We make drone kits and sell bare frames from a catalogue to hobby builders and small film crews. We want to add a cinewhoop frame: a small quadcopter frame with a guard round each propeller, for filming close to people.

1. It takes four 63.5 mm propellers and the builder's own motors, which give up to 3 N of thrust each and have four M2 holes on a 9 or 12 mm circle.
2. The bare frame is at most 175 x 175 x 50 mm and 75 g. Ready to fly, the craft weighs up to 260 g.
3. Electronics go in a bay at least 20 mm high, on M2 hole squares of 16, 20 and 25.5 mm. A 29 mm square video transmitter must fit.
4. It takes flight cameras 14, 19 or 20 mm wide, which tilt from 0 to 30 degrees.
5. It takes an action camera of up to 60 g on the standard two fingers (3 mm thick, 15 mm round, M5 cross bolt). The camera comes off without dismantling the frame.
6. It holds a 75 g battery under a strap up to 15 mm wide, an SMA bulkhead socket with an 8 mm hexagon, and a 10 x 10 x 3.5 mm receiver with a T antenna.
7. It survives a 50 N hand push down on a rear motor, 30 N on the action camera 25 mm above its bolt, 20 N sideways on the video antenna's socket and 10 N up on a receiver antenna support. A 25 N knock anywhere on the guard's outer rim must not push it into a propeller.
8. Screws stay tight under motor vibration.
9. Customers crash these. They must be able to change any broken piece with hex keys and a small spanner.
10. We expect to sell 2,000 a year. This is a middle-priced product: cost matters, but not at the expense of item 7.

---

**What the loads amount to**

Four motors give 4 x 3 = 12 N against a flying weight of 0.26 x 9.81 = 2.6 N. Even so, thrust is a small load. The hand push of 50 N on one motor is about 17 times a motor's thrust, and it sizes the structure. The other knocks land on parts that stick out. Those parts may bend, as long as they come back.

**Propellers below, payload above**

With the propellers above the arms, their wake would strike the arms, and battery and cameras would have to stand clear of them. I hang the motors upside down under the top plate instead. The propellers turn at the bottom, the wake leaves freely, and the whole upper face is left for battery, camera and antenna. The price is ground clearance: the guard's underside sits only 4 mm above the floor, so the craft needs a clean take-off spot.

A propeller with 1 mm of tip clearance needs a 65.5 mm throat. A bell mouth of 5 mm radius on top, with a 1 mm rim round it, brings each lip to 77.6 mm. Motors 79.2 mm apart leave 1.6 mm between neighbouring lips, which gives a 112 mm diagonal wheelbase and a guard 156.8 mm square.

**Thrust stays out of the guard**

One moulding could carry the motors on spokes. The metal arm chosen below sees 185 MPa under the hand push. In ABS, which yields near 40 MPa, the same arm would have to grow from 2.5 to 2.5 x √(185/40) = 5.4 mm deep with nothing in reserve, and it would stand in the air stream. So the rings have no spokes, and a separate top plate takes the motors.

The plate's arms are 5.4 mm wide and 2.5 mm thick. The worst place in a plain rear arm is 22 mm from the motor axis, where it is 5.7 mm wide: 50 x 22 / (5.7 x 2.5² / 6) = 185 MPa. Phenolic laminate breaks at roughly 100 to 150 MPa. Aluminium 7075-T6 yields near 500 MPa. Carbon laminate would also do and would save about 8 g, but our shop does not cut it.

To win back weight, the underside is pocketed 1.7 mm deep, leaving a 0.8 mm skin, with ribs under the board holes and standoffs. The front arms are braced to the nose, so they also get a channel. The rear arms stay solid. The plate is milled and black anodised. It conducts, so boards must stand off it on grommets.

**The bay**

The plates are 23 mm apart. Under the guard lies a 2 mm phenolic plate, which is lightly loaded and insulating. The lips come within 56 - 38.8 = 17.2 mm of the centre on the diagonals. A 29 mm video unit set square would push its corners out to 20.5 mm, under the lips. Turned 45 degrees, it presents flat sides at 14.5 mm. The 25.5 mm patterns are therefore turned on both plates.

**Clamping a soft guard with hard screws**

Seven turned aluminium standoffs join guard and top plate: four round the bay, two at the nose, one at the tail. An M2 screw at 0.15 N m pulls about 0.15 / (0.2 x 0.002) = 375 N, enough to crush a small ABS boss. Each standoff therefore has a spigot that ends 0.2 mm inside its boss. The screw clamps the ABS first, and the metal limits how far it can crush it. A hexagon collar sunk in the guard keeps the standoff from turning.

At the nose and tail the 3.8 mm screw head overlaps the ABS by a narrow ring of about 4 mm². Near 100 MPa it will bed in until it meets the spigot. That stays open: a 5 mm washer under each head, not in the model yet, would bear on about 12 mm², at some 31 MPa.

**Three camera widths, one nose**

A bracket for each width would mean three sets in every box. Instead, two 1.5 mm phenolic side plates press into notches in the top plate, 20.2 mm apart. A 20 mm camera screws through their slots. A 19 mm one needs two 0.5 mm washers. For a 14 mm camera, two soft ears on the nose standoffs fill 3 mm a side. They slide down 8 mm when a wide camera goes in.

**An action camera that will be hit**

The mount has three 3 mm prongs with 3.2 mm gaps on an M5 bolt, a friction hinge. A rigid mount would pass the whole knock to the camera and plate. In TPU, 30 N acting 31.3 mm above the foot gives 30 x 31.3 / (3 x 3 x 10² / 6) = 6 MPa at the prong roots, so they fold and return. The thin place is the 0.7 mm floor under the camera's fingers, whose stress isn't worked out yet. Two of its screws run into nuts in a PA6 bar below the plate. The bar's horns also shut the camera plates into their notches.

**Tail and battery**

A TPU wedge holds the SMA socket leaning back 30 degrees, with a pocket that grips its hexagon. A second TPU piece on the tail standoff is both receiver case and antenna support. Both are keyed into a window in the plate. The battery lies on a studded rubber pad 2.8 mm high, 0.3 mm above the two screw heads under its ends. Strap slots run both ways.

**Processes at 2,000 a year**

The volume should pay for moulds for the guard and the small plastic and rubber pieces, which then need draft or side cores. The flat plates are milled from sheet, with no tooling.

**Wires**

The frame has none of its own. Motor wires tie under the arms. The camera lead runs along the centre line, past a notch behind the camera. The antenna lead drops through the tail window.

**Bought parts, building and repair**

Bought parts are sixteen M2 screws with nylon patches, since liquid threadlocker cracks ABS, two M2 nuts, and an M5 x 25 bolt with a self-locking nut.

The standoffs go into the guard, with the bottom plate under the four round the bay, and are screwed from below. The receiver holder and ears slide on. The top plate gets its camera plates, mount and nut bar on the bench and is lowered as a unit. Four screws follow, then the antenna holder and three more, then the pad and the clamp bolt. Seven screws free the top again, and seven below free the guard.

**Against the brief**

- Motors and propellers: met, on both hole circles, with 1 mm of tip clearance in the throat. A short motor holds its propeller higher, in the bell mouth, where the gap is wider.
- Size: met, within 175 x 175 x 50 mm. It is 156.8 mm wide, 158.6 mm long over the antenna eyes and 42.8 mm high over the prongs.
- Mass: about 67 g by estimate. That is over my own aim of 61 g, because of the aluminium plate. The 8 g left must also carry the stiffer guard and thicker pad asked for below, so a frame with both is to be weighed before this counts as met.
- Bay and boards: met, 23 mm high for the 20 asked, with 17.2 - 14.5 = 2.7 mm between the turned video unit and the lips. The battery pad's arms are 12 mm wide, which leaves 0.25 mm beside 3.5 mm screw heads on the top plate's 16 mm square; arms of 13.8 mm would reach 0.65 mm under them.
- Flight cameras: widths met, but the builder supplies the washers for 19 mm. Tilt from 0 to 30 degrees is to be laid out against the nose and the fork, then tested with each camera.
- Action camera: fit and removal met. Its grip is to be tested.
- Receiver: it fits its case, but a standoff 9 mm in front of the mouth means that, with the holder in place, a 10 mm receiver must be slipped in at a slant; to be tested.
- Battery and socket: fit met, with 16 mm strap slots, an 8 mm hexagon pocket, the builder's own strap and about 60 mm of length for the battery between the wedge and the action camera's fingers; a longer one lies across. The 0.3 mm over the screw heads is to be checked with the strap tight. Safety in a crash is missed: a head could be driven into the battery and set it alight, so the pad must be thicker; how much is to be found in drop tests with a dummy battery.
- 50 N on a rear motor: met in the arm, at 185 MPa against a yield near 500. For the whole plate I estimate yield at about 125 N, to be tested together with the guard below it.
- 30, 20 and 10 N knocks: to be tested, once the stress in the mount's floor, round the wedge's screws and at the antenna legs' roots has been worked out.
- 25 N on the rim: missed at the rear. I estimate that the tip gap closes at about 26 N in front and 15 N at the rear. Thin rings without spokes are the weak spot, chosen for mass and air flow. They need broader outer rims and a stiffer tail bar, 2.5 times as stiff at the rear and 1.5 times in front, so that the gap closes no lower than 1.5 x 25 = 37.5 N and my estimates may err; the sizes are to be worked out, within their share of the 8 g left, and proved by a 25 N push all round the rim.
- Screw locking: the M2 screws have patches and the M5 nut a nylon insert; to be tested in flight. ABS and TPU creep under the M2 heads, so the clamping force that remains must be worked out too. With a plain nut the M5 bolt would have only the squeezed TPU to hold it, and a lost bolt drops the camera on someone. Prongs and nut take 15.4 + 5 = 20.4 mm, too much for a 20 mm bolt, so it is 25 mm long. Taking the camera off wears the insert: a nut that runs on by hand must be replaced.
- Repair: met, with hex keys and an 8 mm spanner, for all but the battery pad. That is glued, so its spare must get a self-adhesive back.
- Volume: the processes suit it. Cost: not costed; quotes for the seven moulds and the milled plates are needed before release.

The model that follows still has the slim rims and tail bar, the 2.5 mm pad and no washers under the guard screws. All three hold up its release.

design.py (build123d, millimetres) builds the pieces and their assembly, and ends with product, the parts list, where each made piece names the folder of its shop programs. Its other words: bodies: what moves as one, the first standing still; joins: how the copies of a body hold; joints: a tree, each at 0 in the pose drawn; after: joints that move first; holds_by: the pair that keeps a setting, or hand, or load; stops: copies that meet at the end of a range; order: each copy with the way it comes from, and how far; show: about six seconds of the product at work; comes_out: pulls right out; carries: the load of its use; yearly: how many are made in a year; spec: the ratings, loads, sizes and flows of such a product; tools: tool points with their payload.

FILE: design.py
"""Frame of a 2.5-inch pusher cinewhoop, as sold: no motors, boards or cameras. The nose points to +y."""
from math import atan2, cos, degrees, hypot, radians, sin, tan

from build123d import *


# Layout
WHEELBASE = 112
MOTOR = round(WHEELBASE / 2 * cos(radians(45)), 1)  # x and y of the rotor axes
BAY = 23  # clear height between the two plates
POST_R = 27.7  # four standoffs round the bay
NOSE_X, NOSE_Y = 9.6, 66.7
TAIL_Y = -59
QUARTERS = (0, 90, 180, 270)
MOTORS = [(MOTOR, MOTOR), (-MOTOR, MOTOR), (-MOTOR, -MOTOR), (MOTOR, -MOTOR)]
SIDE_POSTS = [(POST_R, 0), (-POST_R, 0)]
SPINE_POSTS = [(0, POST_R), (0, -POST_R)]
NOSE_POSTS = [(NOSE_X, NOSE_Y), (-NOSE_X, NOSE_Y)]
TAIL_POST = (0, TAIL_Y)
BAY_POSTS = SIDE_POSTS + SPINE_POSTS
END_POSTS = NOSE_POSTS + [TAIL_POST]

# Fasteners
M2, M2_PITCH, M2_CORE = 2, 0.4, 1.6
M2_CLOSE = 2.2
BUTTON_D, BUTTON_H, BUTTON_KEY = 3.5, 1.2, 1.3
CAP_D, CAP_H, CAP_KEY = 3.8, 2, 1.5
NUT_AF, NUT_H = 4, 1.6
SHORT_SCREW, MID_SCREW, LONG_SCREW = 5, 6, 8
M5, M5_PITCH = 5, 0.8
BOLT_L, BOLT_HEAD_D, BOLT_HEAD_H, BOLT_KEY = 25, 8.5, 5, 4
KNURL_RIBS, KNURL_L, KNURL_DEEP = 24, 3.6, 0.1
LOCK_NUT_AF, LOCK_NUT_H, LOCK_HEX_H, LOCK_COLLAR_D = 8, 5, 3.5, 7  # as DIN 985
LEAD_IN = 0.3


# Top plate
TOP_T = 2.5
ARM_W, ARM_BLEND = 5.4, 5
MOTOR_PCDS, MOTOR_BORE = (9, 12), 4.8  # 4 x M2 on 9 mm and on 12 mm: motors of size 11xx to 15xx
LOBE_R, LOBE_FLANK, LOBE_HEEL, LOBE_BLEND = 2.35, 21, 8, 4.5
WAIST_R, EAR_R, EAR_ANGLE = 12, 2.3, 40
NOSE_R, NOSE_HEEL_R, BRACE_ANGLE, BRACE_W = 2.4, 2, 43.5, 4.1
CROTCH_R, TAIL_R, TAIL_ANGLE = 8.8, 2.6, 13
CAMERA_W = 20.2  # with the ears slid down, a 20 mm FPV camera goes in the slots, a 19 mm one with its two 0.5 mm washers
FORK_BACK, FORK_FRONT = 44.6, 61.2  # the notch that keys a camera plate
FORK_W, NECK_W, NECK_STEP = 29, 24.8, 41.4
LEAD_NOTCH_Y, LEAD_NOTCH_ANGLE, LEAD_NOTCH_R = 41.6, 40, 3
BRACE_WINDOW_R = (2.3, 11.5, 3.8)
RELIEF_D, INSIDE_R = 1.5, 0.8
CENTRE_D = 14
BOARD_SQUARES, BOARD_DIAMONDS = (16, 20), (25.5, 26.5)  # M2 board patterns; the large ones stand at 45 degrees
STRAP_AT, STRAP_L, STRAP_W = 14.7, 16, 2.3
VENT_X, VENT_Y, VENT_L, VENT_W = 6.2, 24.6, 10, 3.2
TIE_X, TIE_Y, TIE_L, TIE_W = 2.8, 36.4, 10, 2.4
FORK_HOLES = [(14.5, 56.4), (14.5, 59.5)]
HIP_WINDOW = [(15.9, -9.1, 1.2), (16.9, -18.7, 1.3), (11.6, -19.7, 9), (4.3, -24.6, 0.9), (10.3, -15.6, 20)]
TAIL_WINDOW_Y, TAIL_WINDOW_R, TAIL_RAIL = -31.5, 1.3, 3.2
# Pockets in the underside save the aluminium's weight; ribs carry the board holes and the standoffs
POCKET_DEEP, POCKET_RIB, POCKET_R = 1.7, 4.4, 1.6
POCKET_SIDE, POCKET_EAR, POCKET_HIP = 20.7, 25.5, -9.3
POCKET_NECK, POCKET_CHEST, POCKET_NOSE, POCKET_TAIL = 11, 18.1, 30.4, -15.5
CHANNEL_AT, CHANNEL_L, CHANNEL_W = 37, 20, 2.6  # under the braced front arms

# Bottom plate
BOTTOM_T = 2
BOTTOM_TIP_R, BOTTOM_TIP_ANGLE, BOTTOM_SIDE_R = 2.3, 21, 38
BOTTOM_BORE = 4.6
BOTTOM_VENT = [(4.2, 0, 2.5), (11.8, -7.6, 0.8), (11.8, 7.6, 0.8)]
BOTTOM_DIAMONDS = (BOARD_SQUARES[1], BOARD_DIAMONDS[0])  # at 45 degrees, a 29 mm video unit stands clear of the four lips

# Guard
GUARD_H = 8
GUARD_WALL, DRAFT = 1.6, 1
THROAT_D, LIP_D, FLARE_R = 65.5, 77.6, 5  # 1 mm round a 63.5 mm propeller
RIB_T, RIM_BLEND, DECK_BLEND, LIP_RUN_OUT = 1.3, 5, 0.7, 0.2
BRIDGE_X, BRIDGE_T, BRIDGE_R = 58.6, 2.1, 37
WEB_FROM, WEB_TO, WEB_SPAN = 24.4, 31.2, 17
BAY_BOSS_D, END_BOSS_D, END_SEAT_D, END_BAR_H = 6.2, 5.4, 7, 4.5
NOSE_BAR_BACK, NOSE_BAR_FRONT, NOSE_BAR_R, NOSE_BAR_SPAN = 65.6, 70, 200, 46
TAIL_BAR_W, TAIL_BAR_R = 5, 50

# Standoff
POST_D, POST_L, POST_CHAMFER = 3.5, BAY - GUARD_H, 0.1
POST_THREAD = 6
# A hexagon collar, sunk in the guard, keeps a standoff from turning. Its spigot ends just inside the boss, so that the
# screw clamps the guard against the collar but cannot crush it
COLLAR_AF, COLLAR_T, BAY_SPIGOT_D, END_SPIGOT_D = 4.5, 1, POST_D, 3
SOCKET_PLAY, NIP, SPIGOT_SHORT = 0.1, 0.04, 0.2
BAY_SPIGOT_L, END_SPIGOT_L = GUARD_H - SPIGOT_SHORT, END_BAR_H - SPIGOT_SHORT

# Heights above the floor
BOTTOM_Z = CAP_H
GUARD_Z = BOTTOM_Z + BOTTOM_T
POST_Z = GUARD_Z + GUARD_H
TOP_Z = GUARD_Z + BAY
DECK_Z = TOP_Z + TOP_T

# Camera plate: y as in the frame, z from the underside of the top plate
CHEEK_T, CHEEK_RELIEF_D, SHOULDER_R = 1.5, 1, 0.4
CHEEK_PRESS = 0.08  # the neck is so much longer than the fork's notch
NECK_ENDS = (FORK_BACK - CHEEK_PRESS / 2, FORK_FRONT + CHEEK_PRESS / 2)
CHEEK_PLAY = 0.15  # the shoulders stand so much further apart than the top plate's sheet is thick
SHOULDERS = (-CHEEK_PLAY / 2, TOP_T + CHEEK_PLAY / 2)
CHEEK_BACK, CHEEK_FRONT, CHEEK_LOBE_R = 42, 63.5, 3.1
CHEEK_CROWN = [(CHEEK_FRONT, 6.8, 1.5), (59, 11.6, 2), (CHEEK_BACK, 5.4, 1.2)]
CHEEK_BELLY = [(CHEEK_BACK, -2.6, 1), (53.5, -1.6, 12), (CHEEK_FRONT - 2 * CHEEK_LOBE_R, -6, 3)]
CHEEK_LOBE = (CHEEK_FRONT - CHEEK_LOBE_R, -9.8)  # a spare hole for a cross standoff; no camera seat
CHEEK_SLOT, CHEEK_SLOT_L, CHEEK_SLOT_W = (55.8, 5), 8.6, M2_CLOSE

# The ears, the mount and the two holders are 95A TPU, which folds away in a crash. The shop prints none, so they are
# moulded
FOOT_T = 2
SLEEVE_BORE = POST_D - 0.2  # stretches over a standoff
SPOT_D, SPOT_DEEP = 4, 0.7  # sinks the two screw heads under the battery's ends below its pad
KEY_H, KEY_PLAY = 1.2, 0.05  # keys in the top plate's slots and tail window locate what lies on it and under it

# Camera ear
SMALL_CAMERA_W = 14.2  # a 14 mm FPV camera goes between the ears
EAR_H, EAR_SLEEVE_D, PIVOT_Y = 7, 5.8, 58.2
EAR_DROP = POST_L - EAR_H  # down its standoff to the guard, out of a wide camera's way

# Action camera mount: takes the standard two fingers, 3 mm thick and 15 mm round, on an M5 bolt
PRONG_T, PRONG_GAP, PRONG_R, PRONG_BORE, PRONG_EDGE = 3, 3.2, 5, 5.3, 0.3
PRONGS_W = 3 * PRONG_T + 2 * PRONG_GAP
MOUNT_X, MOUNT_Y, MOUNT_R, CLAMP_H = 10.2, 37.3, 2.9, 8.3
FINGER_ROOM_R = 7.6  # the floors of the gaps are scooped out for the fingers
FOOT_EDGE = 0.4
MOUNT_CHIN_ANGLE, MOUNT_CHIN_R = 42, 0.5
MOUNT_SCREWS = [(MOUNT_X, MOUNT_Y), (-MOUNT_X, MOUNT_Y)]
CLAMP_Z = DECK_Z + CLAMP_H

# Nut bar
BAR_W, BAR_T = 7, 3
BAR_POCKET_AF = NUT_AF - 0.1  # ISO 4032 M2 nuts are pressed in
HORN_W, HORN_R, HORN_Y = 2.5, 0.5, FORK_BACK - 0.2  # two horns shut the camera plates' tails in against the fork
HORN_PLAY = 0.3  # between a horn and its camera plate

# Video antenna holder: takes an SMA bulkhead socket
SMA_BORE, SMA_TILT, SMA_Y, SMA_H = 6.4, 30, -43.2, 10
SMA_ROOM, SMA_WALL = 8, 2  # a pocket that grips the socket's 8 mm hexagon
SMA_SEAT_D, SMA_SEAT_H = 9.2, 0.6
WEDGE_H, WEDGE_LEAN, WEDGE_NOSE_R, WEDGE_NOSE_ANGLE = 14, 7, 3.2, 35
WEDGE_FOOT_Y, WEDGE_FRONT_LEAN = -30.3, 33
FACET_X, FACET_TURN, FACET_LEAN = 5, 42, 33
WEDGE_EDGE = 1.2
WEDGE_CORE_D, WEDGE_CORE_AT = 2, 9  # cores the thick tail out from below, behind the socket and parallel to it

# Receiver holder: y from the tail standoff, z from the underside of its legs
STEM_D, STEM_H = 6.2, 2
CASE_W, CASE_L, CASE_H = 7, 20.5, POST_L - STEM_H + NIP  # nipped between the guard and the top plate
ROOM_W, ROOM_L, ROOM_H = 4.4, 17, 10.4  # for a 10 x 10 x 3.5 mm receiver
GRIP_W, GRIP_PITCH, GRIP_RUN_IN = 3.2, 5, 2  # four ribs pinch it
CATCH_H, CATCH_L = 0.7, 1.6  # and it is pushed in past a lip above and below the mouth
AERIAL_HOLE_D, AERIAL_HOLE_Y = 3.2, 6  # lets the antenna's lead and plug through the floor
KEY_FROM, KEY_TO, KEY_R = 9, 14, 0.6  # the key keeps the legs out of the propellers
LEG_H, LEG_ROOT, KNEE_Y = 5, [(3.4, 0), (2, 0), (1, -2.4)], -12.2
KNEE_R, LEG_EDGE = 2, 0.5
EYE_RISE, EYE_FALL, EYE_EDGE = 38, 68, 0.5
EYE_X, EYE_T, EYE_Y, EYE_Z, EYE_D, EYE_BORE = 10.6, 3.4, -17.2, 7.9, 8, 4.2

# Battery pad
PAD_L, PAD_W, PAD_T, PAD_R, PAD_BORE = 25.6, 12, 2.5, 0.8, 8  # clear of screw heads on the 16 mm square
STUD, STUD_PITCH, STUD_H = 1, 2, 0.3
PAD_SEAM = 0.3


def edge(point, heading, aside=0.0):
    """A straight edge with that heading, which passes so far to the left of the point."""
    return point[0] - aside * sin(radians(heading)), point[1] + aside * cos(radians(heading)), heading


def meet(a, b):
    """Where two edges cross."""
    run = ((b[0] - a[0]) * sin(radians(b[2])) - (b[1] - a[1]) * cos(radians(b[2]))) / sin(radians(b[2] - a[2]))
    return a[0] + run * cos(radians(a[2])), a[1] + run * sin(radians(a[2]))


def corners(*run):
    """Corners (x, y, radius) of a run of edge, radius, edge, radius, ..., edge."""
    return [(*meet(a, b), radius) for a, radius, b in zip(run[::2], run[1::2], run[2::2])]


def both_sides(half):
    """The right half of an outline, closed by its mirror image."""
    return half + [(-x, y, r) for x, y, r in reversed(half) if abs(x) > 1e-6]


def rounded(points):
    """The face inside corners (x, y, radius)."""
    if sum(a[0] * b[1] - a[1] * b[0] for a, b in zip(points, points[1:] + points[:1])) < 0:
        points = points[::-1]
    with BuildSketch(mode=Mode.PRIVATE) as sketch:
        with BuildLine():
            ends = []
            for before, (x, y, r), after in zip(points[-1:] + points, points, points[1:] + points[:1]):
                here = Vector(x, y)
                back, on = (Vector(before[:2]) - here).normalized(), (Vector(after[:2]) - here).normalized()
                reach = r / tan(radians(back.get_angle(on)) / 2)
                ends.append((here + back * reach, here + on * reach))
                if r:
                    TangentArc(*ends[-1], tangent=-back)
            for (_, start), (end, _) in zip(ends, ends[1:] + ends[:1]):
                if (end - start).length > 1e-6:
                    Line(start, end)
        make_face()
    return sketch.face()


def left_and_right(points):
    return points + [(-x, *rest) for x, *rest in points]


def square(side):
    return [(sx * side / 2, sy * side / 2) for sx, sy in ((1, 1), (-1, 1), (-1, -1), (1, -1))]


def diamond(side):
    r = side * cos(radians(45))
    return [(r, 0), (0, r), (-r, 0), (0, -r)]


STANDING, HANGING = (Align.CENTER, Align.CENTER, Align.MIN), (Align.CENTER, Align.CENTER, Align.MAX)
MIDDLE = edge((0, 0), 90)
TAIL_EDGE = edge(TAIL_POST, 270 - TAIL_ANGLE, TAIL_R)
FORK_RELIEFS = left_and_right([(CAMERA_W / 2 + CHEEK_T, y) for y in (FORK_BACK + RELIEF_D / 2, FORK_FRONT - RELIEF_D / 2)])
TOP_HOLES = BAY_POSTS + END_POSTS + MOUNT_SCREWS + left_and_right(FORK_HOLES) + [p for s in BOARD_SQUARES for p in square(s)]
BOTTOM_HOLES = BAY_POSTS + [p for s in BOARD_SQUARES for p in square(s)] + [p for s in BOTTOM_DIAMONDS for p in diamond(s)]
CHEEK_HOLES = [CHEEK_LOBE, (PIVOT_Y, -EAR_H / 2)]
CHEEK_RELIEFS = [(y, z) for y in NECK_ENDS for z in SHOULDERS]


def lobes(motor, ways):
    """The edges of a motor pad, clockwise round the lobes that point those ways."""
    run = []
    for way in ways:
        hole = Vector(motor) + Vector(MOTOR_PCDS[1] / 2, 0).rotate(Axis.Z, way)
        rise = way - (90 - LOBE_HEEL if way == ways[0] else LOBE_FLANK)
        fall = way + 180 + (90 - LOBE_HEEL if way == ways[-1] else LOBE_FLANK)
        run += [edge((hole.X, hole.Y), rise, LOBE_R), LOBE_R, edge((hole.X, hole.Y), fall, LOBE_R), LOBE_BLEND]
    return run[:-1]


def top_outline():
    front, rear, nose, ear = MOTORS[0], MOTORS[3], NOSE_POSTS[0], SIDE_POSTS[0]
    return rounded(both_sides(corners(
        MIDDLE, LEAD_NOTCH_R, edge((0, LEAD_NOTCH_Y), LEAD_NOTCH_ANGLE), LEAD_NOTCH_R,
        edge((0, FORK_BACK), 0), 0, edge((CAMERA_W / 2 + CHEEK_T, 0), 90), 0,
        edge((0, FORK_FRONT), 180), LEAD_IN, edge((CAMERA_W / 2, 0), 90), INSIDE_R,
        edge(nose, 180, NOSE_R), NOSE_HEEL_R, edge(nose, 90, NOSE_R), NOSE_R, edge(nose, -BRACE_ANGLE, NOSE_R), ARM_BLEND,
        *lobes(front, (90, 0, -90)), ARM_BLEND, edge(front, 225, ARM_W / 2), WAIST_R,
        edge(ear, -EAR_ANGLE, EAR_R), EAR_R, edge(ear, 180 + EAR_ANGLE, EAR_R), WAIST_R,
        edge(rear, -45, ARM_W / 2), ARM_BLEND, *lobes(rear, (90, 0, -90, -180)), ARM_BLEND,
        edge(rear, 135, ARM_W / 2), CROTCH_R, TAIL_EDGE, TAIL_R, MIDDLE)))


def top_windows():
    """The openings behind the braces, in the hips, and in the tail for the antenna lead."""
    neck = edge((NECK_W / 2, 0), 270)
    brace = corners(
        neck, BRACE_WINDOW_R[0], edge(MOTORS[0], 45, ARM_W / 2), BRACE_WINDOW_R[1],
        edge(NOSE_POSTS[0], 180 - BRACE_ANGLE, BRACE_W - NOSE_R), BRACE_WINDOW_R[2],
        edge((FORK_W / 2, 0), 270), INSIDE_R, edge((FORK_W / 2, NECK_STEP), 225), INSIDE_R, neck)
    rail = edge(TAIL_POST, 270 - TAIL_ANGLE, TAIL_R - TAIL_RAIL)
    tail = corners(edge((0, TAIL_WINDOW_Y), 0), TAIL_WINDOW_R, rail, TAIL_WINDOW_R, MIDDLE)
    pairs = [[(side * x, y, r) for x, y, r in window] for window in (brace, HIP_WINDOW) for side in (1, -1)]
    return [rounded(window) for window in pairs + [both_sides(tail)]]


def top_slots():
    """The battery strap slots, the vents and the cable tie slots."""
    with BuildSketch(mode=Mode.PRIVATE) as slots:
        with PolarLocations(STRAP_AT, 4):
            SlotOverall(STRAP_L, STRAP_W, rotation=90)
        with Locations(left_and_right([(VENT_X, VENT_Y)])):
            SlotOverall(VENT_L, VENT_W, rotation=90)
        with Locations(left_and_right([(TIE_X, TIE_Y)])):
            SlotOverall(TIE_L, TIE_W, rotation=90)
    return slots.sketch


def top_pockets():
    """The four fields between the ribs: right, left, front and rear."""
    half = POCKET_RIB / 2
    diagonal = {way: edge((0, 0), way, half) for way in (45, 135, 225, 315)}
    back_along = {way: edge((0, 0), way + 180, half) for way in diagonal}
    side = corners(
        diagonal[315], POCKET_R, edge((0, POCKET_HIP), 0), POCKET_R, edge((POCKET_SIDE, 0), 90), POCKET_R,
        edge((0, -half), 180), INSIDE_R, edge((STRAP_AT, 0), 90), INSIDE_R, edge((0, half), 0), POCKET_R,
        edge((POCKET_EAR, half), 135), WAIST_R / 2, edge((POCKET_SIDE, 0), 90), POCKET_R, back_along[45], POCKET_R, diagonal[315])
    front = corners(
        MIDDLE, POCKET_R, diagonal[45], POCKET_R, edge((0, POCKET_CHEST), 180), INSIDE_R, edge((POCKET_NECK, 0), 90), POCKET_R,
        edge((0, POCKET_NOSE), 180), POCKET_R, edge((half, 0), 270), INSIDE_R, edge((0, STRAP_AT), 180))
    rear = corners(MIDDLE, POCKET_R, back_along[315], POCKET_R, edge((POCKET_NECK - half, POCKET_TAIL), 225), POCKET_R, edge((0, POCKET_TAIL), 180))
    return [rounded(field) for field in (side, [(-x, y, r) for x, y, r in side], both_sides(front), both_sides(rear))]


def top_channels():
    with BuildSketch(mode=Mode.PRIVATE) as channels:
        with PolarLocations(CHANNEL_AT, 2, start_angle=45, angular_range=180):
            SlotOverall(CHANNEL_L, CHANNEL_W)
    return channels.sketch


def make_top_plate():
    near, far = (diamond(side)[0][0] for side in BOARD_DIAMONDS)
    with BuildPart() as plate:
        extrude(top_outline(), TOP_T)
        extrude(top_windows(), TOP_T, mode=Mode.SUBTRACT)
        extrude(top_slots(), TOP_T, mode=Mode.SUBTRACT)
        extrude(top_pockets(), POCKET_DEEP, mode=Mode.SUBTRACT)
        extrude(top_channels(), POCKET_DEEP, mode=Mode.SUBTRACT)
        with BuildSketch():
            Circle(CENTRE_D / 2)
            with PolarLocations((near + far) / 2, 4):
                SlotCenterToCenter(far - near, M2_CLOSE)
            with Locations(MOTORS):
                Circle(MOTOR_BORE / 2)
                for pcd in MOTOR_PCDS:
                    with PolarLocations(pcd / 2, 4):
                        Circle(M2_CLOSE / 2)
            with Locations(TOP_HOLES):
                Circle(M2_CLOSE / 2)
            with Locations(FORK_RELIEFS):
                Circle(RELIEF_D / 2)
        extrude(amount=TOP_T, mode=Mode.SUBTRACT)
    return plate.part


def bottom_outline():
    run = []
    for way, post in zip((90, 0, -90, -180), (SPINE_POSTS[0], SIDE_POSTS[0], SPINE_POSTS[1], SIDE_POSTS[1])):
        run += [edge(post, way - BOTTOM_TIP_ANGLE, BOTTOM_TIP_R), BOTTOM_TIP_R,
                edge(post, way + 180 + BOTTOM_TIP_ANGLE, BOTTOM_TIP_R), BOTTOM_SIDE_R]
    return rounded(corners(*run, run[0]))


def make_bottom_plate():
    vent = rounded(BOTTOM_VENT)
    with BuildPart() as plate:
        extrude(bottom_outline(), BOTTOM_T)
        with BuildSketch():
            Circle(BOTTOM_BORE / 2)
            with PolarLocations(0, 4):
                add(vent)
            with Locations(BOTTOM_HOLES):
                Circle(M2_CLOSE / 2)
        extrude(amount=BOTTOM_T, mode=Mode.SUBTRACT)
    return plate.part


def cheek_outline():
    """A neck between two notches is pressed into the fork; the shoulders overlap the top plate above and below."""
    (back, front), (low, high) = NECK_ENDS, SHOULDERS
    chin = CHEEK_LOBE[1] - CHEEK_LOBE_R
    return rounded([
        *CHEEK_CROWN, (CHEEK_BACK, high, SHOULDER_R), (back, high, 0), (back, low, 0), (CHEEK_BACK, low, SHOULDER_R),
        *CHEEK_BELLY, (CHEEK_BELLY[-1][0], chin, CHEEK_LOBE_R), (CHEEK_FRONT, chin, CHEEK_LOBE_R),
        (CHEEK_FRONT, low, SHOULDER_R), (front, low, 0), (front, high, 0), (CHEEK_FRONT, high, SHOULDER_R)])


def make_camera_plate():
    with BuildPart() as plate:
        extrude(cheek_outline(), CHEEK_T)
        with BuildSketch():
            with Locations(CHEEK_SLOT):
                SlotOverall(CHEEK_SLOT_L, CHEEK_SLOT_W)
            with Locations(CHEEK_HOLES):
                Circle(M2_CLOSE / 2)
            with Locations(CHEEK_RELIEFS):
                Circle(CHEEK_RELIEF_D / 2)
        extrude(amount=CHEEK_T, mode=Mode.SUBTRACT)
    return plate.part


def duct_core(throat_r, lean, flare_r, top):
    """A solid bell mouth: a drafted throat that opens through a radius into the plane at that height."""
    with BuildPart(mode=Mode.PRIVATE) as core:
        with BuildSketch(Plane.XZ):
            with BuildLine():
                rise = top - flare_r * (1 - sin(radians(lean)))
                knee = (throat_r + rise * tan(radians(lean)), rise)
                Polyline(knee, (throat_r, 0), (0, 0), (0, top), (knee[0] + flare_r * cos(radians(lean)), top))
                RadiusArc(knee, (knee[0] + flare_r * cos(radians(lean)), top), flare_r)
            make_face()
        revolve(axis=Axis.Z)
    return core.part


def duct_bore():
    return duct_core(THROAT_D / 2, DRAFT, FLARE_R, GUARD_H)


def bowed_rib(centre, radius, thickness, height, towards):
    """A drafted wall under the deck, bowed about centre from that radius outward; it ends inside the two rings that it joins."""
    aim = degrees(atan2(-centre[1], -centre[0]))
    half = abs(Vector(centre).get_angle(Vector(centre) - Vector(towards)))
    lean = height * tan(radians(DRAFT))
    deck = GUARD_H - GUARD_WALL
    with BuildPart(mode=Mode.PRIVATE) as rib:
        with BuildSketch(Plane.XZ.rotated((0, 0, aim - half))):
            Polygon((radius, deck), (radius + lean, GUARD_H - height), (radius + thickness - lean, GUARD_H - height),
                    (radius + thickness, deck), align=None)
        revolve(axis=Axis.Z, revolution_arc=2 * half)
    return Pos(centre) * rib.part


def collar_turn(post):
    """A collar's flats lie along the web or bar that it stands in."""
    return 90 if post in SIDE_POSTS else 0


def post_socket(spigot_d, height):
    """The room for a standoff's collar and spigot, drafted from the deck down."""
    r, deep = (spigot_d + SOCKET_PLAY) / 2, COLLAR_T - NIP
    with BuildPart(mode=Mode.PRIVATE) as socket:
        Cone(r, r + height * tan(radians(DRAFT / 2)), height, align=HANGING)
        with BuildSketch(Plane.XY.offset(-deep)):
            RegularPolygon((COLLAR_AF + SOCKET_PLAY) / 2, 6, major_radius=False)
        extrude(amount=deep, taper=-DRAFT)
    return socket.part


def post_sockets():
    bay, end = post_socket(BAY_SPIGOT_D, GUARD_H), post_socket(END_SPIGOT_D, END_BAR_H)
    return [Location((*at, GUARD_H), collar_turn(at)) * (bay if at in BAY_POSTS else end) for at in BAY_POSTS + END_POSTS]


def make_guard():
    deck = GUARD_H - GUARD_WALL
    side_centre = (BRIDGE_X + BRIDGE_T + BRIDGE_R, 0)
    nose_centre = (0, NOSE_BAR_FRONT + NOSE_BAR_R)
    tail_centre = (0, TAIL_Y - TAIL_BAR_W / 2 - TAIL_BAR_R)
    ring = duct_core(THROAT_D / 2 + GUARD_WALL, DRAFT, FLARE_R - GUARD_WALL + LIP_RUN_OUT, deck + LIP_RUN_OUT)
    bore, sockets = duct_bore(), post_sockets()
    bridge = bowed_rib(side_centre, BRIDGE_R, BRIDGE_T, GUARD_H, MOTORS[0])
    ribs = [bridge, Rot(0, 0, 180) * bridge,
            bowed_rib(nose_centre, NOSE_BAR_R, RIB_T, END_BAR_H, MOTORS[0]),
            bowed_rib(tail_centre, TAIL_BAR_R, RIB_T, END_BAR_H, MOTORS[3]),
            bowed_rib(tail_centre, TAIL_BAR_R + TAIL_BAR_W - RIB_T, RIB_T, END_BAR_H, MOTORS[3])]
    with BuildPart() as guard:
        # The deck: four lips, tied by the side bridges, the nose and tail bars and four inner webs
        with BuildSketch(Plane.XY.offset(deck)) as plan:
            with Locations(left_and_right([side_centre])):
                Circle(BRIDGE_R + BRIDGE_T)
                Circle(BRIDGE_R, mode=Mode.SUBTRACT)
            with Locations(tail_centre):
                Circle(TAIL_BAR_R + TAIL_BAR_W)
                Circle(TAIL_BAR_R, mode=Mode.SUBTRACT)
            with Locations((0, NOSE_BAR_BACK)):
                Rectangle(NOSE_BAR_SPAN, MOTOR, align=(Align.CENTER, Align.MIN))
            with Locations(nose_centre):
                Circle(NOSE_BAR_R, mode=Mode.SUBTRACT)
            Circle(hypot(MOTOR, NOSE_Y), mode=Mode.INTERSECT)
            with PolarLocations((WEB_FROM + WEB_TO) / 2, 4):
                Rectangle(WEB_TO - WEB_FROM, WEB_SPAN)
            with Locations(MOTORS):
                Circle(LIP_D / 2)
            joints = plan.vertices().filter_by(lambda v: min(abs(v.X), abs(v.Y)) < NOSE_BAR_SPAN / 2)
            outside = joints.filter_by(lambda v: abs(v.X) > BRIDGE_X + BRIDGE_T or not TAIL_Y < v.Y < NOSE_BAR_FRONT)
            inside = [v.center() for v in joints - outside]
            fillet(outside, RIM_BLEND)
            fillet([plan.vertices().sort_by_distance(at)[0] for at in inside], DECK_BLEND)
            with Locations(END_POSTS):
                Circle(END_SEAT_D / 2)
        extrude(amount=GUARD_WALL)
        with Locations(MOTORS):
            add(ring)
        add(ribs)
        # Straight ribs and screw bosses under the deck
        with BuildSketch(Plane.XY.offset(deck)):
            for at in (POST_R, WEB_TO - RIB_T / 2):
                with PolarLocations(at, 4):
                    Rectangle(RIB_T, WEB_SPAN)
        extrude(amount=-deck, taper=DRAFT)
        with BuildSketch(Plane.XY.offset(deck)):
            with Locations((0, NOSE_BAR_BACK + RIB_T / 2)):
                Rectangle(NOSE_BAR_SPAN, RIB_T)
        extrude(amount=GUARD_WALL - END_BAR_H, taper=DRAFT)
        for posts, d, height in ((BAY_POSTS, BAY_BOSS_D, deck), (END_POSTS, END_BOSS_D, END_BAR_H - GUARD_WALL)):
            with Locations([(x, y, deck) for x, y in posts]):
                Cone(d / 2 - height * tan(radians(DRAFT)), d / 2, height, align=HANGING)
        with Locations(MOTORS):
            add(bore, mode=Mode.SUBTRACT)
        add(sockets, mode=Mode.SUBTRACT)
    return guard.part


def make_standoff(spigot_d=BAY_SPIGOT_D, spigot_l=BAY_SPIGOT_L):
    """Stands on z = 0, the guard's deck; collar and spigot reach so far down into a boss."""
    with BuildPart() as post:
        Cylinder(POST_D / 2, POST_L, align=STANDING)
        Cylinder(spigot_d / 2, spigot_l, align=HANGING)
        chamfer([post.edges().filter_by(GeomType.CIRCLE).sort_by(Axis.Z)[end] for end in (0, -1)], POST_CHAMFER)
        with BuildSketch():
            RegularPolygon(COLLAR_AF / 2, 6, major_radius=False)
        extrude(amount=-COLLAR_T)
        Hole(M2_CORE / 2)
        with Locations(Plane.XY.offset(POST_L), -Plane.XY.offset(-spigot_l)):
            Hole(M2 / 2, POST_THREAD)
    return post.part


def make_end_standoff():
    """For the nose and the tail: its spigot is slim enough for the screw's head to overlap the boss."""
    return make_standoff(END_SPIGOT_D, END_SPIGOT_L)


def sleeve_bore(d, height):
    """The bore that goes over a standoff, with a lead-in at each end."""
    r = d / 2
    with BuildPart(mode=Mode.PRIVATE) as bore:
        with BuildSketch(Plane.XZ):
            Polygon((0, 0), (r + LEAD_IN, 0), (r, LEAD_IN), (r, height - LEAD_IN), (r + LEAD_IN, height), (0, height), align=None)
        revolve(axis=Axis.Z)
    return bore.part


def make_camera_ear():
    """The right ear; turned over, it is the left one."""
    inner, reach = SMALL_CAMERA_W / 2 - NOSE_X, PIVOT_Y - NOSE_Y
    bore = Pos(0, 0, -EAR_H / 2) * sleeve_bore(SLEEVE_BORE, EAR_H)
    with BuildPart() as ear:
        with BuildSketch(Plane.YZ.offset(inner)):
            with Locations((reach / 2, 0)):
                Rectangle(-reach, EAR_H)
            with Locations((reach, 0)):
                Circle(EAR_H / 2)
                Circle(M2_CLOSE / 2, mode=Mode.SUBTRACT)
        extrude(amount=(CAMERA_W - SMALL_CAMERA_W) / 2)
        chamfer(ear.faces().sort_by(Axis.X)[0].inner_wires()[0].edges(), 2 * LEAD_IN)
        chamfer(ear.faces().sort_by(Axis.X)[-1].outer_wire().edges().sort_by(Axis.Y)[:-1], LEAD_IN)
        Cylinder(EAR_SLEEVE_D / 2, EAR_H)
        add(bore, mode=Mode.SUBTRACT)
    return ear.part


def keys(plan, height=KEY_H):
    """Keys of that plan, standing on z = 0, with a lead-in at the top."""
    with BuildPart(mode=Mode.PRIVATE) as key:
        extrude(plan, height)
        chamfer(key.edges().group_by(Axis.Z)[-1], LEAD_IN)
    return key.part


def tie_slot_keys(height=KEY_H):
    """For the two tie slots; y is measured from the mount's screws."""
    with BuildSketch(mode=Mode.PRIVATE) as plan:
        with Locations(left_and_right([(TIE_X, TIE_Y - MOUNT_Y)])):
            SlotOverall(TIE_L - 2 * KEY_PLAY, TIE_W - 2 * KEY_PLAY, rotation=90)
    return keys(plan.sketch, height)


def tail_window_key():
    """For the tail window; y is measured from the tail standoff."""
    flank = edge((0, 0), 270 - TAIL_ANGLE, TAIL_R - TAIL_RAIL - KEY_PLAY)
    return keys(rounded(both_sides(corners(edge((0, KEY_TO), 0), KEY_R, flank, KEY_R, edge((0, KEY_FROM), 180)))))


def make_action_mount():
    screw, rear = (MOUNT_X, 0), (0, POST_R - MOUNT_Y)
    flank = 180 + degrees(atan2(MOUNT_Y - POST_R, MOUNT_X))
    foot = rounded(both_sides(corners(
        edge((0, PRONG_R), 0), MOUNT_CHIN_R, edge(screw, -MOUNT_CHIN_ANGLE, MOUNT_R), MOUNT_R,
        edge(screw, flank, MOUNT_R), MOUNT_R, MIDDLE)))
    pilots = tie_slot_keys().mirror(Plane.XY)
    with BuildPart() as prong:
        with BuildSketch(Plane.YZ):
            Rectangle(2 * PRONG_R, CLAMP_H, align=(Align.CENTER, Align.MIN))
            with Locations((0, CLAMP_H)):
                Circle(PRONG_R)
                Circle(PRONG_BORE / 2, mode=Mode.SUBTRACT)
        extrude(amount=PRONG_T / 2, both=True)
        chamfer([e for f in prong.faces().filter_by(Axis.X) for e in f.edges() if e.center().Z > FOOT_T], PRONG_EDGE)
    with BuildPart() as mount:
        extrude(foot, FOOT_T)
        chamfer(mount.edges().group_by(Axis.Z)[-1], FOOT_EDGE)
        add(pilots)
        with GridLocations(PRONG_T + PRONG_GAP, 0, 3, 1):
            add(prong.part)
        with BuildSketch(Plane.YZ.offset(PRONG_T / 2), Plane.YZ.offset(-PRONG_T / 2 - PRONG_GAP)):
            with Locations((0, CLAMP_H)):
                Circle(FINGER_ROOM_R)
        extrude(amount=PRONG_GAP, mode=Mode.SUBTRACT)
        with Locations(left_and_right([screw]) + [rear]):
            Hole(M2_CLOSE / 2, 2 * FOOT_T)
        with Locations((*rear, FOOT_T)):
            Hole(SPOT_D / 2, SPOT_DEEP)
    return mount.part


def make_nut_bar():
    """Holds the two nuts of the action camera mount against turning, and the camera plates in their notches."""
    pilots = Pos(0, 0, BAR_T - LEAD_IN) * tie_slot_keys(KEY_H + LEAD_IN)
    with BuildPart() as bar:
        with BuildSketch():
            SlotCenterToCenter(2 * MOUNT_X, BAR_W)
            with Locations(left_and_right([((CAMERA_W - HORN_W) / 2 - HORN_PLAY, 0)])):
                RectangleRounded(HORN_W, HORN_Y - MOUNT_Y, HORN_R, align=(Align.CENTER, Align.MIN))
        extrude(amount=BAR_T)
        chamfer(bar.edges().group_by(Axis.Z)[-1], LEAD_IN)
        add(pilots)
        with GridLocations(2 * MOUNT_X, 0, 2, 1):
            Hole(M2_CLOSE / 2)
        with BuildSketch():
            with GridLocations(2 * MOUNT_X, 0, 2, 1):
                RegularPolygon(BAR_POCKET_AF / 2, 6, major_radius=False, rotation=30)
        extrude(amount=NUT_H, mode=Mode.SUBTRACT)
        chamfer([e for mouth in bar.faces().sort_by(Axis.Z)[0].inner_wires() for e in mouth.edges()], LEAD_IN)
    return bar.part


def sma_seat():
    return Plane((0, SMA_Y, SMA_H), x_dir=(1, 0, 0), z_dir=(0, -sin(radians(SMA_TILT)), cos(radians(SMA_TILT))))


def make_video_holder():
    """A faceted wedge on the tail; x and y are the frame's."""
    front = SPINE_POSTS[1]
    plan = rounded(both_sides(corners(
        MIDDLE, WEDGE_NOSE_R, edge(front, -WEDGE_NOSE_ANGLE, WEDGE_NOSE_R), WEDGE_EDGE, TAIL_EDGE, TAIL_R, MIDDLE)))
    block = rounded(both_sides(corners(edge(front, 0), 0, TAIL_EDGE, 0, edge(TAIL_POST, 180, 1))))
    seat, pilot = sma_seat(), Pos(TAIL_POST) * tail_window_key().mirror(Plane.XY)
    brow = Plane((0, WEDGE_FOOT_Y, FOOT_T), z_dir=(0, cos(radians(WEDGE_FRONT_LEAN)), sin(radians(WEDGE_FRONT_LEAN))))
    facets = [Plane((side * FACET_X, WEDGE_FOOT_Y, FOOT_T), z_dir=Vector(0, 1, tan(radians(FACET_LEAN))).rotate(Axis.Z, -side * FACET_TURN))
              for side in (1, -1)]
    with BuildPart() as holder:
        extrude(block, WEDGE_H, taper=WEDGE_LEAN)
        for plane in (seat, brow, *facets):
            split(bisect_by=plane, keep=Keep.BOTTOM)
        split(bisect_by=Plane.XY.offset(FOOT_T), keep=Keep.TOP)
        fillet(holder.edges().filter_by(lambda e: e.center().Z > FOOT_T + 0.1), WEDGE_EDGE)
        extrude(plan, FOOT_T, taper=WEDGE_LEAN)
        add(pilot)
        with Locations(seat):
            Cylinder(SMA_SEAT_D / 2, 2 * SMA_SEAT_H)
            Hole(SMA_BORE / 2)
        with BuildSketch(seat.offset(-SMA_WALL)):
            RegularPolygon(SMA_ROOM / 2, 6, major_radius=False, rotation=30)
            with Locations((0, -WEDGE_CORE_AT)):
                Circle(WEDGE_CORE_D / 2)
        extrude(amount=-WEDGE_H, mode=Mode.SUBTRACT)
        with Locations(front, TAIL_POST):
            Hole(M2_CLOSE / 2, 2 * FOOT_T)
        with Locations((*front, FOOT_T)):
            Hole(SPOT_D / 2, SPOT_DEEP)
    return holder.part


def receiver_room():
    """The pocket for the receiver, less its grip ribs and the lips at its mouth; the mouth lies at y = 0."""
    rib = (ROOM_W - GRIP_W) / 2
    with BuildPart(mode=Mode.PRIVATE) as room:
        with BuildSketch(Plane.YZ):
            with BuildLine():
                Polyline((-ROOM_L, 0), (-ROOM_L, ROOM_H / 2), (-CATCH_L - CATCH_H, ROOM_H / 2), (-CATCH_L, ROOM_H / 2 - CATCH_H),
                         (-CATCH_H, ROOM_H / 2 - CATCH_H), (0, ROOM_H / 2 - LEAD_IN), (0, 0))
                mirror(about=Plane.XZ)
            make_face()
        extrude(amount=ROOM_W / 2, both=True)
        with BuildSketch(Plane.XY.offset(GRIP_PITCH / 2), Plane.XY.offset(-GRIP_PITCH / 2)):
            Polygon((ROOM_W / 2, -CATCH_L), (GRIP_W / 2, -CATCH_L - GRIP_RUN_IN), (GRIP_W / 2, -ROOM_L), (ROOM_W / 2, -ROOM_L), align=None)
            mirror(about=Plane.YZ)
        extrude(amount=rib, both=True, mode=Mode.SUBTRACT)
    return room.part


def make_receiver_holder():
    """A case on the tail standoff, with two legs whose eyes carry a T antenna."""
    bore = sleeve_bore(SLEEVE_BORE, STEM_H + CASE_H)
    room, key = Pos(0, CASE_L, STEM_H + CASE_H / 2) * receiver_room(), Pos(0, 0, STEM_H + CASE_H) * tail_window_key()
    centre, r, sole = (EYE_Y, EYE_Z), EYE_D / 2, edge((0, 0), 180)
    eye = rounded(corners(
        sole, KNEE_R, edge(centre, 180 - EYE_RISE, r), r, edge(centre, 45, r), r, edge(centre, -EYE_FALL, r), 0,
        edge((KNEE_Y, 0), 270), 0, sole))
    with BuildPart() as thigh:
        with BuildSketch():
            Polygon(*LEG_ROOT, (EYE_X - EYE_T / 2, KNEE_Y), (EYE_X + EYE_T / 2, KNEE_Y), align=None)
        extrude(amount=LEG_H)
        chamfer(thigh.edges().filter_by(lambda e: e.length > 2 * LEG_H), LEG_EDGE)
    with BuildPart() as leg:
        with BuildSketch(Plane.YZ.offset(EYE_X)):
            add(eye)
            with Locations(centre):
                Circle(EYE_BORE / 2, mode=Mode.SUBTRACT)
        extrude(amount=EYE_T / 2, both=True)
        chamfer([e for face in leg.faces().filter_by(Axis.X) for e in face.edges() if e.center().Y < KNEE_Y - 0.01], EYE_EDGE)
        add(thigh.part)
    with BuildPart() as holder:
        with BuildSketch(Plane.XY.offset(STEM_H)):
            Circle(CASE_W / 2)
            Rectangle(CASE_W, CASE_L, align=(Align.CENTER, Align.MIN))
        extrude(amount=CASE_H)
        Cylinder(STEM_D / 2, STEM_H, align=STANDING)
        add([leg.part, leg.part.mirror(Plane.YZ)])
        add(key)
        add([room, bore], mode=Mode.SUBTRACT)
        with Locations((0, AERIAL_HOLE_Y, STEM_H + CASE_H / 2)):
            Cylinder(AERIAL_HOLE_D / 2, CASE_H / 2, align=HANGING, mode=Mode.SUBTRACT)
    return holder.part


def make_battery_pad():
    reach, step = int(PAD_L / STUD_PITCH), STUD_PITCH / 2
    grid = [(i * step, j * step) for i in range(-reach, reach + 1) for j in range(-reach, reach + 1) if (i + j) % 2 == 0]
    studs = [(x, y) for x, y in grid if min(abs(x), abs(y)) < PAD_W / 2 and hypot(x, y) > PAD_BORE / 2 + STUD * 0.8]
    with BuildPart() as pad:
        with BuildSketch() as cross:
            Rectangle(PAD_L, PAD_W)
            Rectangle(PAD_W, PAD_L)
            fillet(cross.vertices(), PAD_R)
            Circle(PAD_BORE / 2, mode=Mode.SUBTRACT)
            for across in (PAD_L, PAD_BORE):
                with GridLocations(0, across, 1, 2):
                    Rectangle(PAD_SEAM, PAD_SEAM, rotation=45, mode=Mode.SUBTRACT)
        extrude(amount=PAD_T)
        with BuildSketch(Plane.XY.offset(PAD_T)):
            with Locations(studs):
                Rectangle(STUD, STUD, rotation=45)
        extrude(amount=STUD_H)
    return pad.part


def screw_shank(d, length):
    with BuildPart(mode=Mode.PRIVATE) as shank:
        Cylinder(d / 2, length, align=HANGING)
        chamfer(shank.edges().sort_by(Axis.Z)[0], 0.12 * d)
    return shank.part


def make_button_screw(length):
    with BuildPart() as screw:
        with BuildSketch(Plane.XZ):
            with BuildLine():
                rim, crown = (BUTTON_D / 2, 0.2), (BUTTON_D / 4, BUTTON_H)
                Polyline(rim, (BUTTON_D / 2, 0), (0, 0), (0, BUTTON_H), crown)
                RadiusArc(crown, rim, BUTTON_D / 2)
            make_face()
        revolve(axis=Axis.Z)
        add(screw_shank(M2, length))
        with BuildSketch(Plane.XY.offset(BUTTON_H)):
            RegularPolygon(BUTTON_KEY / 2, 6, major_radius=False)
        extrude(amount=-0.8 * BUTTON_H, mode=Mode.SUBTRACT)
    return screw.part


def make_cap_screw(length, d=M2, head_d=CAP_D, head_h=CAP_H, key=CAP_KEY):
    with BuildPart() as screw:
        Cylinder(head_d / 2, head_h, align=STANDING)
        chamfer(screw.edges().sort_by(Axis.Z)[-1], 0.08 * d)
        add(screw_shank(d, length))
        with BuildSketch(Plane.XY.offset(head_h)):
            RegularPolygon(key / 2, 6, major_radius=False)
        extrude(amount=-0.55 * head_h, mode=Mode.SUBTRACT)
    return screw.part


def make_clamp_bolt():
    blank = make_cap_screw(BOLT_L, M5, BOLT_HEAD_D, BOLT_HEAD_H, BOLT_KEY)
    with BuildPart() as bolt:
        add(blank)
        with BuildSketch(Plane.XY.offset(BOLT_HEAD_H - KNURL_L)):
            with PolarLocations(BOLT_HEAD_D / 2, KNURL_RIBS, start_angle=180 / KNURL_RIBS):
                Polygon((-KNURL_DEEP, 0), (KNURL_DEEP, -5 * KNURL_DEEP), (KNURL_DEEP, 5 * KNURL_DEEP), align=None)
        extrude(amount=KNURL_L, mode=Mode.SUBTRACT)
    return bolt.part


def make_nut(d=M2, across=NUT_AF, height=NUT_H):
    corner = across / 2 / cos(radians(30))
    bevel = (corner - across / 2) * tan(radians(30))
    with BuildPart() as nut:
        with BuildSketch(Plane.XZ):
            Polygon((d / 2, 0), (across / 2 - 0.05, 0), (corner + 0.05, bevel), (corner + 0.05, height - bevel),
                    (across / 2 - 0.05, height), (d / 2, height), align=None)
        revolve(axis=Axis.Z)
        with BuildSketch():
            RegularPolygon(corner, 6)
        extrude(amount=height, mode=Mode.INTERSECT)
    return nut.part


def make_lock_nut():
    """A round collar on the hexagon holds the nylon insert."""
    hexagon = make_nut(M5, LOCK_NUT_AF, LOCK_HEX_H)
    with BuildPart() as nut:
        Cylinder(LOCK_COLLAR_D / 2, LOCK_NUT_H, align=STANDING)
        Hole(M5 / 2)
        add(hexagon)
    return nut.part

if __name__ == "__main__":
    camera_plate, ear, nut = make_camera_plate(), make_camera_ear(), make_nut()
    standoff, end_standoff = make_standoff(), make_end_standoff()
    short_button, long_button = make_button_screw(MID_SCREW), make_button_screw(LONG_SCREW)
    short_cap, long_cap = make_cap_screw(SHORT_SCREW), make_cap_screw(MID_SCREW)
    HOLDER_SEATS = [(*p, DECK_Z + FOOT_T - (SPOT_DEEP if p in SPINE_POSTS else 0)) for p in MOUNT_SCREWS + SPINE_POSTS + [TAIL_POST]]
    UPRIGHT, OVER = (90, 90, 0), (180, 0, 0)
    assembly = Compound(children=[
        Location((0, 0, GUARD_Z)) * make_guard(),  # Guard-1
        Location((0, 0, TOP_Z)) * make_top_plate(),  # Top plate-1
        Location((0, 0, BOTTOM_Z)) * make_bottom_plate(),  # Bottom plate-1
        *[Location((*at, POST_Z), collar_turn(at)) * standoff for at in BAY_POSTS],  # Standoff
        *[Location((*at, POST_Z), collar_turn(at)) * end_standoff for at in END_POSTS],  # End standoff
        Location((CAMERA_W / 2, 0, TOP_Z), UPRIGHT) * camera_plate,  # Camera plate-1
        Location((-CAMERA_W / 2 - CHEEK_T, 0, TOP_Z), UPRIGHT) * camera_plate,  # Camera plate-2
        Location((NOSE_X, NOSE_Y, TOP_Z - EAR_H / 2)) * ear,  # Camera ear-1
        Location((-NOSE_X, NOSE_Y, TOP_Z - EAR_H / 2), (0, 180, 0)) * ear,  # Camera ear-2
        Location((0, MOUNT_Y, DECK_Z)) * make_action_mount(),  # Action camera mount-1
        Location((0, MOUNT_Y, TOP_Z - BAR_T)) * make_nut_bar(),  # Nut bar-1
        Location((0, 0, DECK_Z)) * make_video_holder(),  # Video antenna holder-1
        Location((0, TAIL_Y, POST_Z)) * make_receiver_holder(),  # Receiver holder-1
        Location((0, 0, DECK_Z)) * make_battery_pad(),  # Battery pad-1
        *[Location((x, y, DECK_Z)) * short_button for x, y in SIDE_POSTS + NOSE_POSTS],  # Plate screw
        *[Location(seat) * long_button for seat in HOLDER_SEATS],  # Holder screw
        *[Location((x, y, BOTTOM_Z), OVER) * long_cap for x, y in BAY_POSTS],  # Bay screw
        *[Location((x, y, POST_Z - END_BAR_H), OVER) * short_cap for x, y in END_POSTS],  # Guard screw
        *[Location((x, y, TOP_Z - BAR_T), (0, 0, 30)) * nut for x, y in MOUNT_SCREWS],  # Mount nut
        Location((PRONGS_W / 2, MOUNT_Y, CLAMP_Z), (0, 90, 0)) * make_clamp_bolt(),  # Clamp bolt-1
        Location((-PRONGS_W / 2, MOUNT_Y, CLAMP_Z), (0, -90, 45)) * make_lock_nut(),  # Clamp nut-1
    ])


def copies(name, *numbers):
    return [f"{name}-{n}" for n in numbers]


def thread(male, d, pitch, start, end):
    return {"male": male, "d": d, "pitch": pitch, "from": [0, 0, start], "to": [0, 0, end]}


def standoff_piece(folder, spigot_l):
    return {"folder": folder, "material": "aluminium 6061-T6", "finish": "black anodised",
            "threads": [thread(False, M2, M2_PITCH, -spigot_l, POST_THREAD - spigot_l), thread(False, M2, M2_PITCH, POST_L, POST_L - POST_THREAD)]}


def unscrewed(length):
    """The clamp bolt backed out so far with a key, while a spanner keeps its nut in place."""
    angle = round(360 * length / M5_PITCH)
    return {"bolt.slide": length, "bolt.turn": angle, "nut": angle}


LAMINATE = {"material": "phenolic laminate", "finish": "#2c2c2e plastic"}
TPU = {"material": "TPU", "finish": "#1c1c1e plastic"}
STAINLESS = {"material": "stainless steel 304", "finish": "stainless steel"}
ABOVE, BELOW = [0, 0, 1], [0, 0, -1]
CLAMP_AT = [0, MOUNT_Y, CLAMP_Z]
KNOCK_H = 25  # from the clamp bolt to the middle of an action camera
EARS = ("right ear", "left ear")

product = {
    "name": "2.5-inch cinewhoop frame",
    "yearly": 2000,
    "pieces": {
        "Guard": {"folder": "guard", "material": "ABS", "finish": "#141315 plastic"},
        "Top plate": {"folder": "top_plate", "material": "aluminium 7075-T6", "finish": "black anodised"},
        "Bottom plate": {"folder": "bottom_plate", **LAMINATE},
        "Camera plate": {"folder": "camera_plate", **LAMINATE},
        "Standoff": standoff_piece("standoff", BAY_SPIGOT_L),
        "End standoff": standoff_piece("end_standoff", END_SPIGOT_L),
        "Camera ear": {"folder": "camera_ear", **TPU},
        "Action camera mount": {"folder": "action_mount", **TPU},
        "Nut bar": {"folder": "nut_bar", "material": "PA6", "finish": TPU["finish"]},
        "Video antenna holder": {"folder": "video_holder", **TPU},
        "Receiver holder": {"folder": "receiver_holder", **TPU},
        "Battery pad": {"folder": "battery_pad", "material": "rubber CR", "finish": "black rubber"},
        # M2 screws are locked by a nylon patch, since liquid threadlocker cracks ABS. They are tightened to 0.15 N m;
        # those through TPU, until the head beds
        "Plate screw": {"bought": f"button head socket screw M2x{MID_SCREW} with nylon patch", **STAINLESS, "grams": 0.2,
                        "threads": [thread(True, M2, M2_PITCH, 0, -MID_SCREW)]},
        "Holder screw": {"bought": f"button head socket screw M2x{LONG_SCREW} with nylon patch", **STAINLESS, "grams": 0.25,
                         "threads": [thread(True, M2, M2_PITCH, 0, -LONG_SCREW)]},
        "Bay screw": {"bought": f"ISO4762 M2x{MID_SCREW} with nylon patch", "finish": "blackened steel"},
        "Guard screw": {"bought": f"ISO4762 M2x{SHORT_SCREW} with nylon patch", "finish": "blackened steel"},
        "Mount nut": {"bought": "ISO4032 M2", "finish": "stainless steel"},
        "Clamp bolt": {"bought": f"ISO4762 M5x{BOLT_L}", "finish": "stainless steel"},
        "Clamp nut": {"bought": "self-locking hexagon nut M5 with nylon insert, 5 mm high", **STAINLESS, "grams": 1.2,
                      "threads": [thread(False, M5, M5_PITCH, 0, LOCK_NUT_H)]},
    },
    "bodies": {"frame": ["Guard-1"], "bolt": ["Clamp bolt-1"], "nut": ["Clamp nut-1"],
               **{ear: [f"Camera ear-{n}"] for n, ear in enumerate(EARS, 1)}},
    "joins": [
        *[[plate, "Top plate-1", "press"] for plate in copies("Camera plate", 1, 2)],
        *[[nut, "Nut bar-1", "press"] for nut in copies("Mount nut", 1, 2)],
        ["Receiver holder-1", "End standoff-3", "press"],
        ["Battery pad-1", "Top plate-1", "glue"],
    ],
    # The frame is sold bare: it has no drives, supply or cables; rotors and tilting cameras come with the buyer's parts.
    # The ears grip their standoffs, and are slid down by hand for a 19 or 20 mm camera.
    "joints": [
        {"name": "bolt", "type": "turn-slide", "on": "frame", "moves": "bolt", "at": CLAMP_AT, "axis": [1, 0, 0],
         "range": [0, BOLT_L], "comes_out": True, "after": {"nut": unscrewed(BOLT_L)["nut"]}},
        {"name": "nut", "type": "screw", "on": "bolt", "moves": "nut", "at": CLAMP_AT, "axis": [-1, 0, 0],
         "pitch": M5_PITCH, "range": [0, unscrewed(BOLT_L)["nut"]], "comes_out": True},
        *[{"name": ear, "type": "slide", "on": "frame", "moves": ear, "at": [*at, TOP_Z], "axis": BELOW, "range": [0, EAR_DROP],
           "holds_by": [f"Camera ear-{n}", f"End standoff-{n}"]} for n, (ear, at) in enumerate(zip(EARS, NOSE_POSTS), 1)],
    ],
    "stops": [{"joint": ear, "at": at, "between": [f"Camera ear-{n}", stop]}
              for n, ear in enumerate(EARS, 1) for at, stop in ((0, "Top plate-1"), (EAR_DROP, "Guard-1"))],
    "order": [
        {"put": ["Guard-1"]},
        {"put": copies("End standoff", 1, 2, 3), "from": ABOVE, "travel": 10},
        {"put": copies("Guard screw", 1, 2, 3), "from": BELOW, "travel": 15},
        {"put": copies("Standoff", 1, 2, 3, 4), "from": ABOVE, "travel": 20},
        {"put": ["Bottom plate-1"], "from": BELOW, "travel": 10},
        {"put": copies("Bay screw", 1, 2, 3, 4), "from": BELOW, "travel": 20},
        {"put": ["Receiver holder-1"], "from": ABOVE, "travel": 20},
        {"put": copies("Camera ear", 1, 2), "from": ABOVE, "travel": 10},
        {"group": "bar", "steps": [
            {"put": ["Nut bar-1"]},
            {"put": copies("Mount nut", 1, 2), "from": BELOW, "travel": 10},
        ]},
        {"group": "top", "steps": [
            {"put": ["Top plate-1"]},
            {"put": ["Camera plate-1"], "path": [[-5, 0, 0], [0, 35, 0]]},
            {"put": ["Camera plate-2"], "path": [[5, 0, 0], [0, 35, 0]]},
            {"put": ["Action camera mount-1"], "from": ABOVE, "travel": 20},
            {"put": ["@bar"], "from": BELOW, "travel": 20},
            {"put": copies("Holder screw", 1, 2), "from": ABOVE, "travel": 25},
        ]},
        {"put": ["@top"], "from": ABOVE, "travel": 30},
        {"put": copies("Plate screw", 1, 2, 3, 4), "from": ABOVE, "travel": 20},
        {"put": ["Video antenna holder-1"], "from": ABOVE, "travel": 20},
        {"put": copies("Holder screw", 3, 4, 5), "from": ABOVE, "travel": 25},
        {"put": ["Battery pad-1"], "from": ABOVE, "travel": 20},
        {"put": ["Clamp bolt-1"], "from": [1, 0, 0], "travel": 30},
        {"put": ["Clamp nut-1"], "from": [-1, 0, 0], "travel": 15},
    ],
    "show": [{"move": {**unscrewed(length), **dict.fromkeys(EARS, drop)}, "seconds": 1.5}
             for length, drop in ((BOLT_L - PRONGS_W, EAR_DROP), (BOLT_L, EAR_DROP), (BOLT_L - PRONGS_W, 0), (0, 0))],
    "tools": [{"on": "Action camera mount-1", "at": CLAMP_AT, "payload_kg": 0.06}],
    "carries": [{"on": ["Battery pad-1"], "newtons": 1}, {"on": ["Action camera mount-1"], "newtons": 0.6}],
    "spec": {
        "size": [158, 158, None],
        "grams": 61,
        "mates": [["Top plate-1", f"PCD {pcd}"] for pcd in MOTOR_PCDS]
        + [[plate, f"holes {side}"] for plate in ("Top plate-1", "Bottom plate-1") for side in BOARD_SQUARES + BOARD_DIAMONDS[:1]],
        # Full thrust of a 1404 motor on each pad, and a hand's push on a rear one; light knocks on the guard, on the action
        # camera mount, on the video antenna and on an antenna eye
        "loads": [{"on": "Top plate-1", "newtons": 3, "way": ABOVE, "at": [x, y, TOP_Z]} for x, y in MOTORS] + [
            {"on": "Top plate-1", "newtons": 50, "way": BELOW, "at": [*MOTORS[3], DECK_Z]},
            {"on": "Guard-1", "newtons": 25, "way": [0, -1, 0], "at": [MOTOR, MOTOR + LIP_D / 2, POST_Z]},
            {"on": "Action camera mount-1", "newtons": 30, "way": [0, 1, 0], "at": [0, MOUNT_Y, CLAMP_Z + KNOCK_H]},
            {"on": "Video antenna holder-1", "newtons": 20, "way": [1, 0, 0], "at": [0, SMA_Y, DECK_Z + SMA_H]},
            {"on": "Receiver holder-1", "newtons": 10, "way": ABOVE, "at": [EYE_X, TAIL_Y + EYE_Y, POST_Z + EYE_Z]}],
    },
}
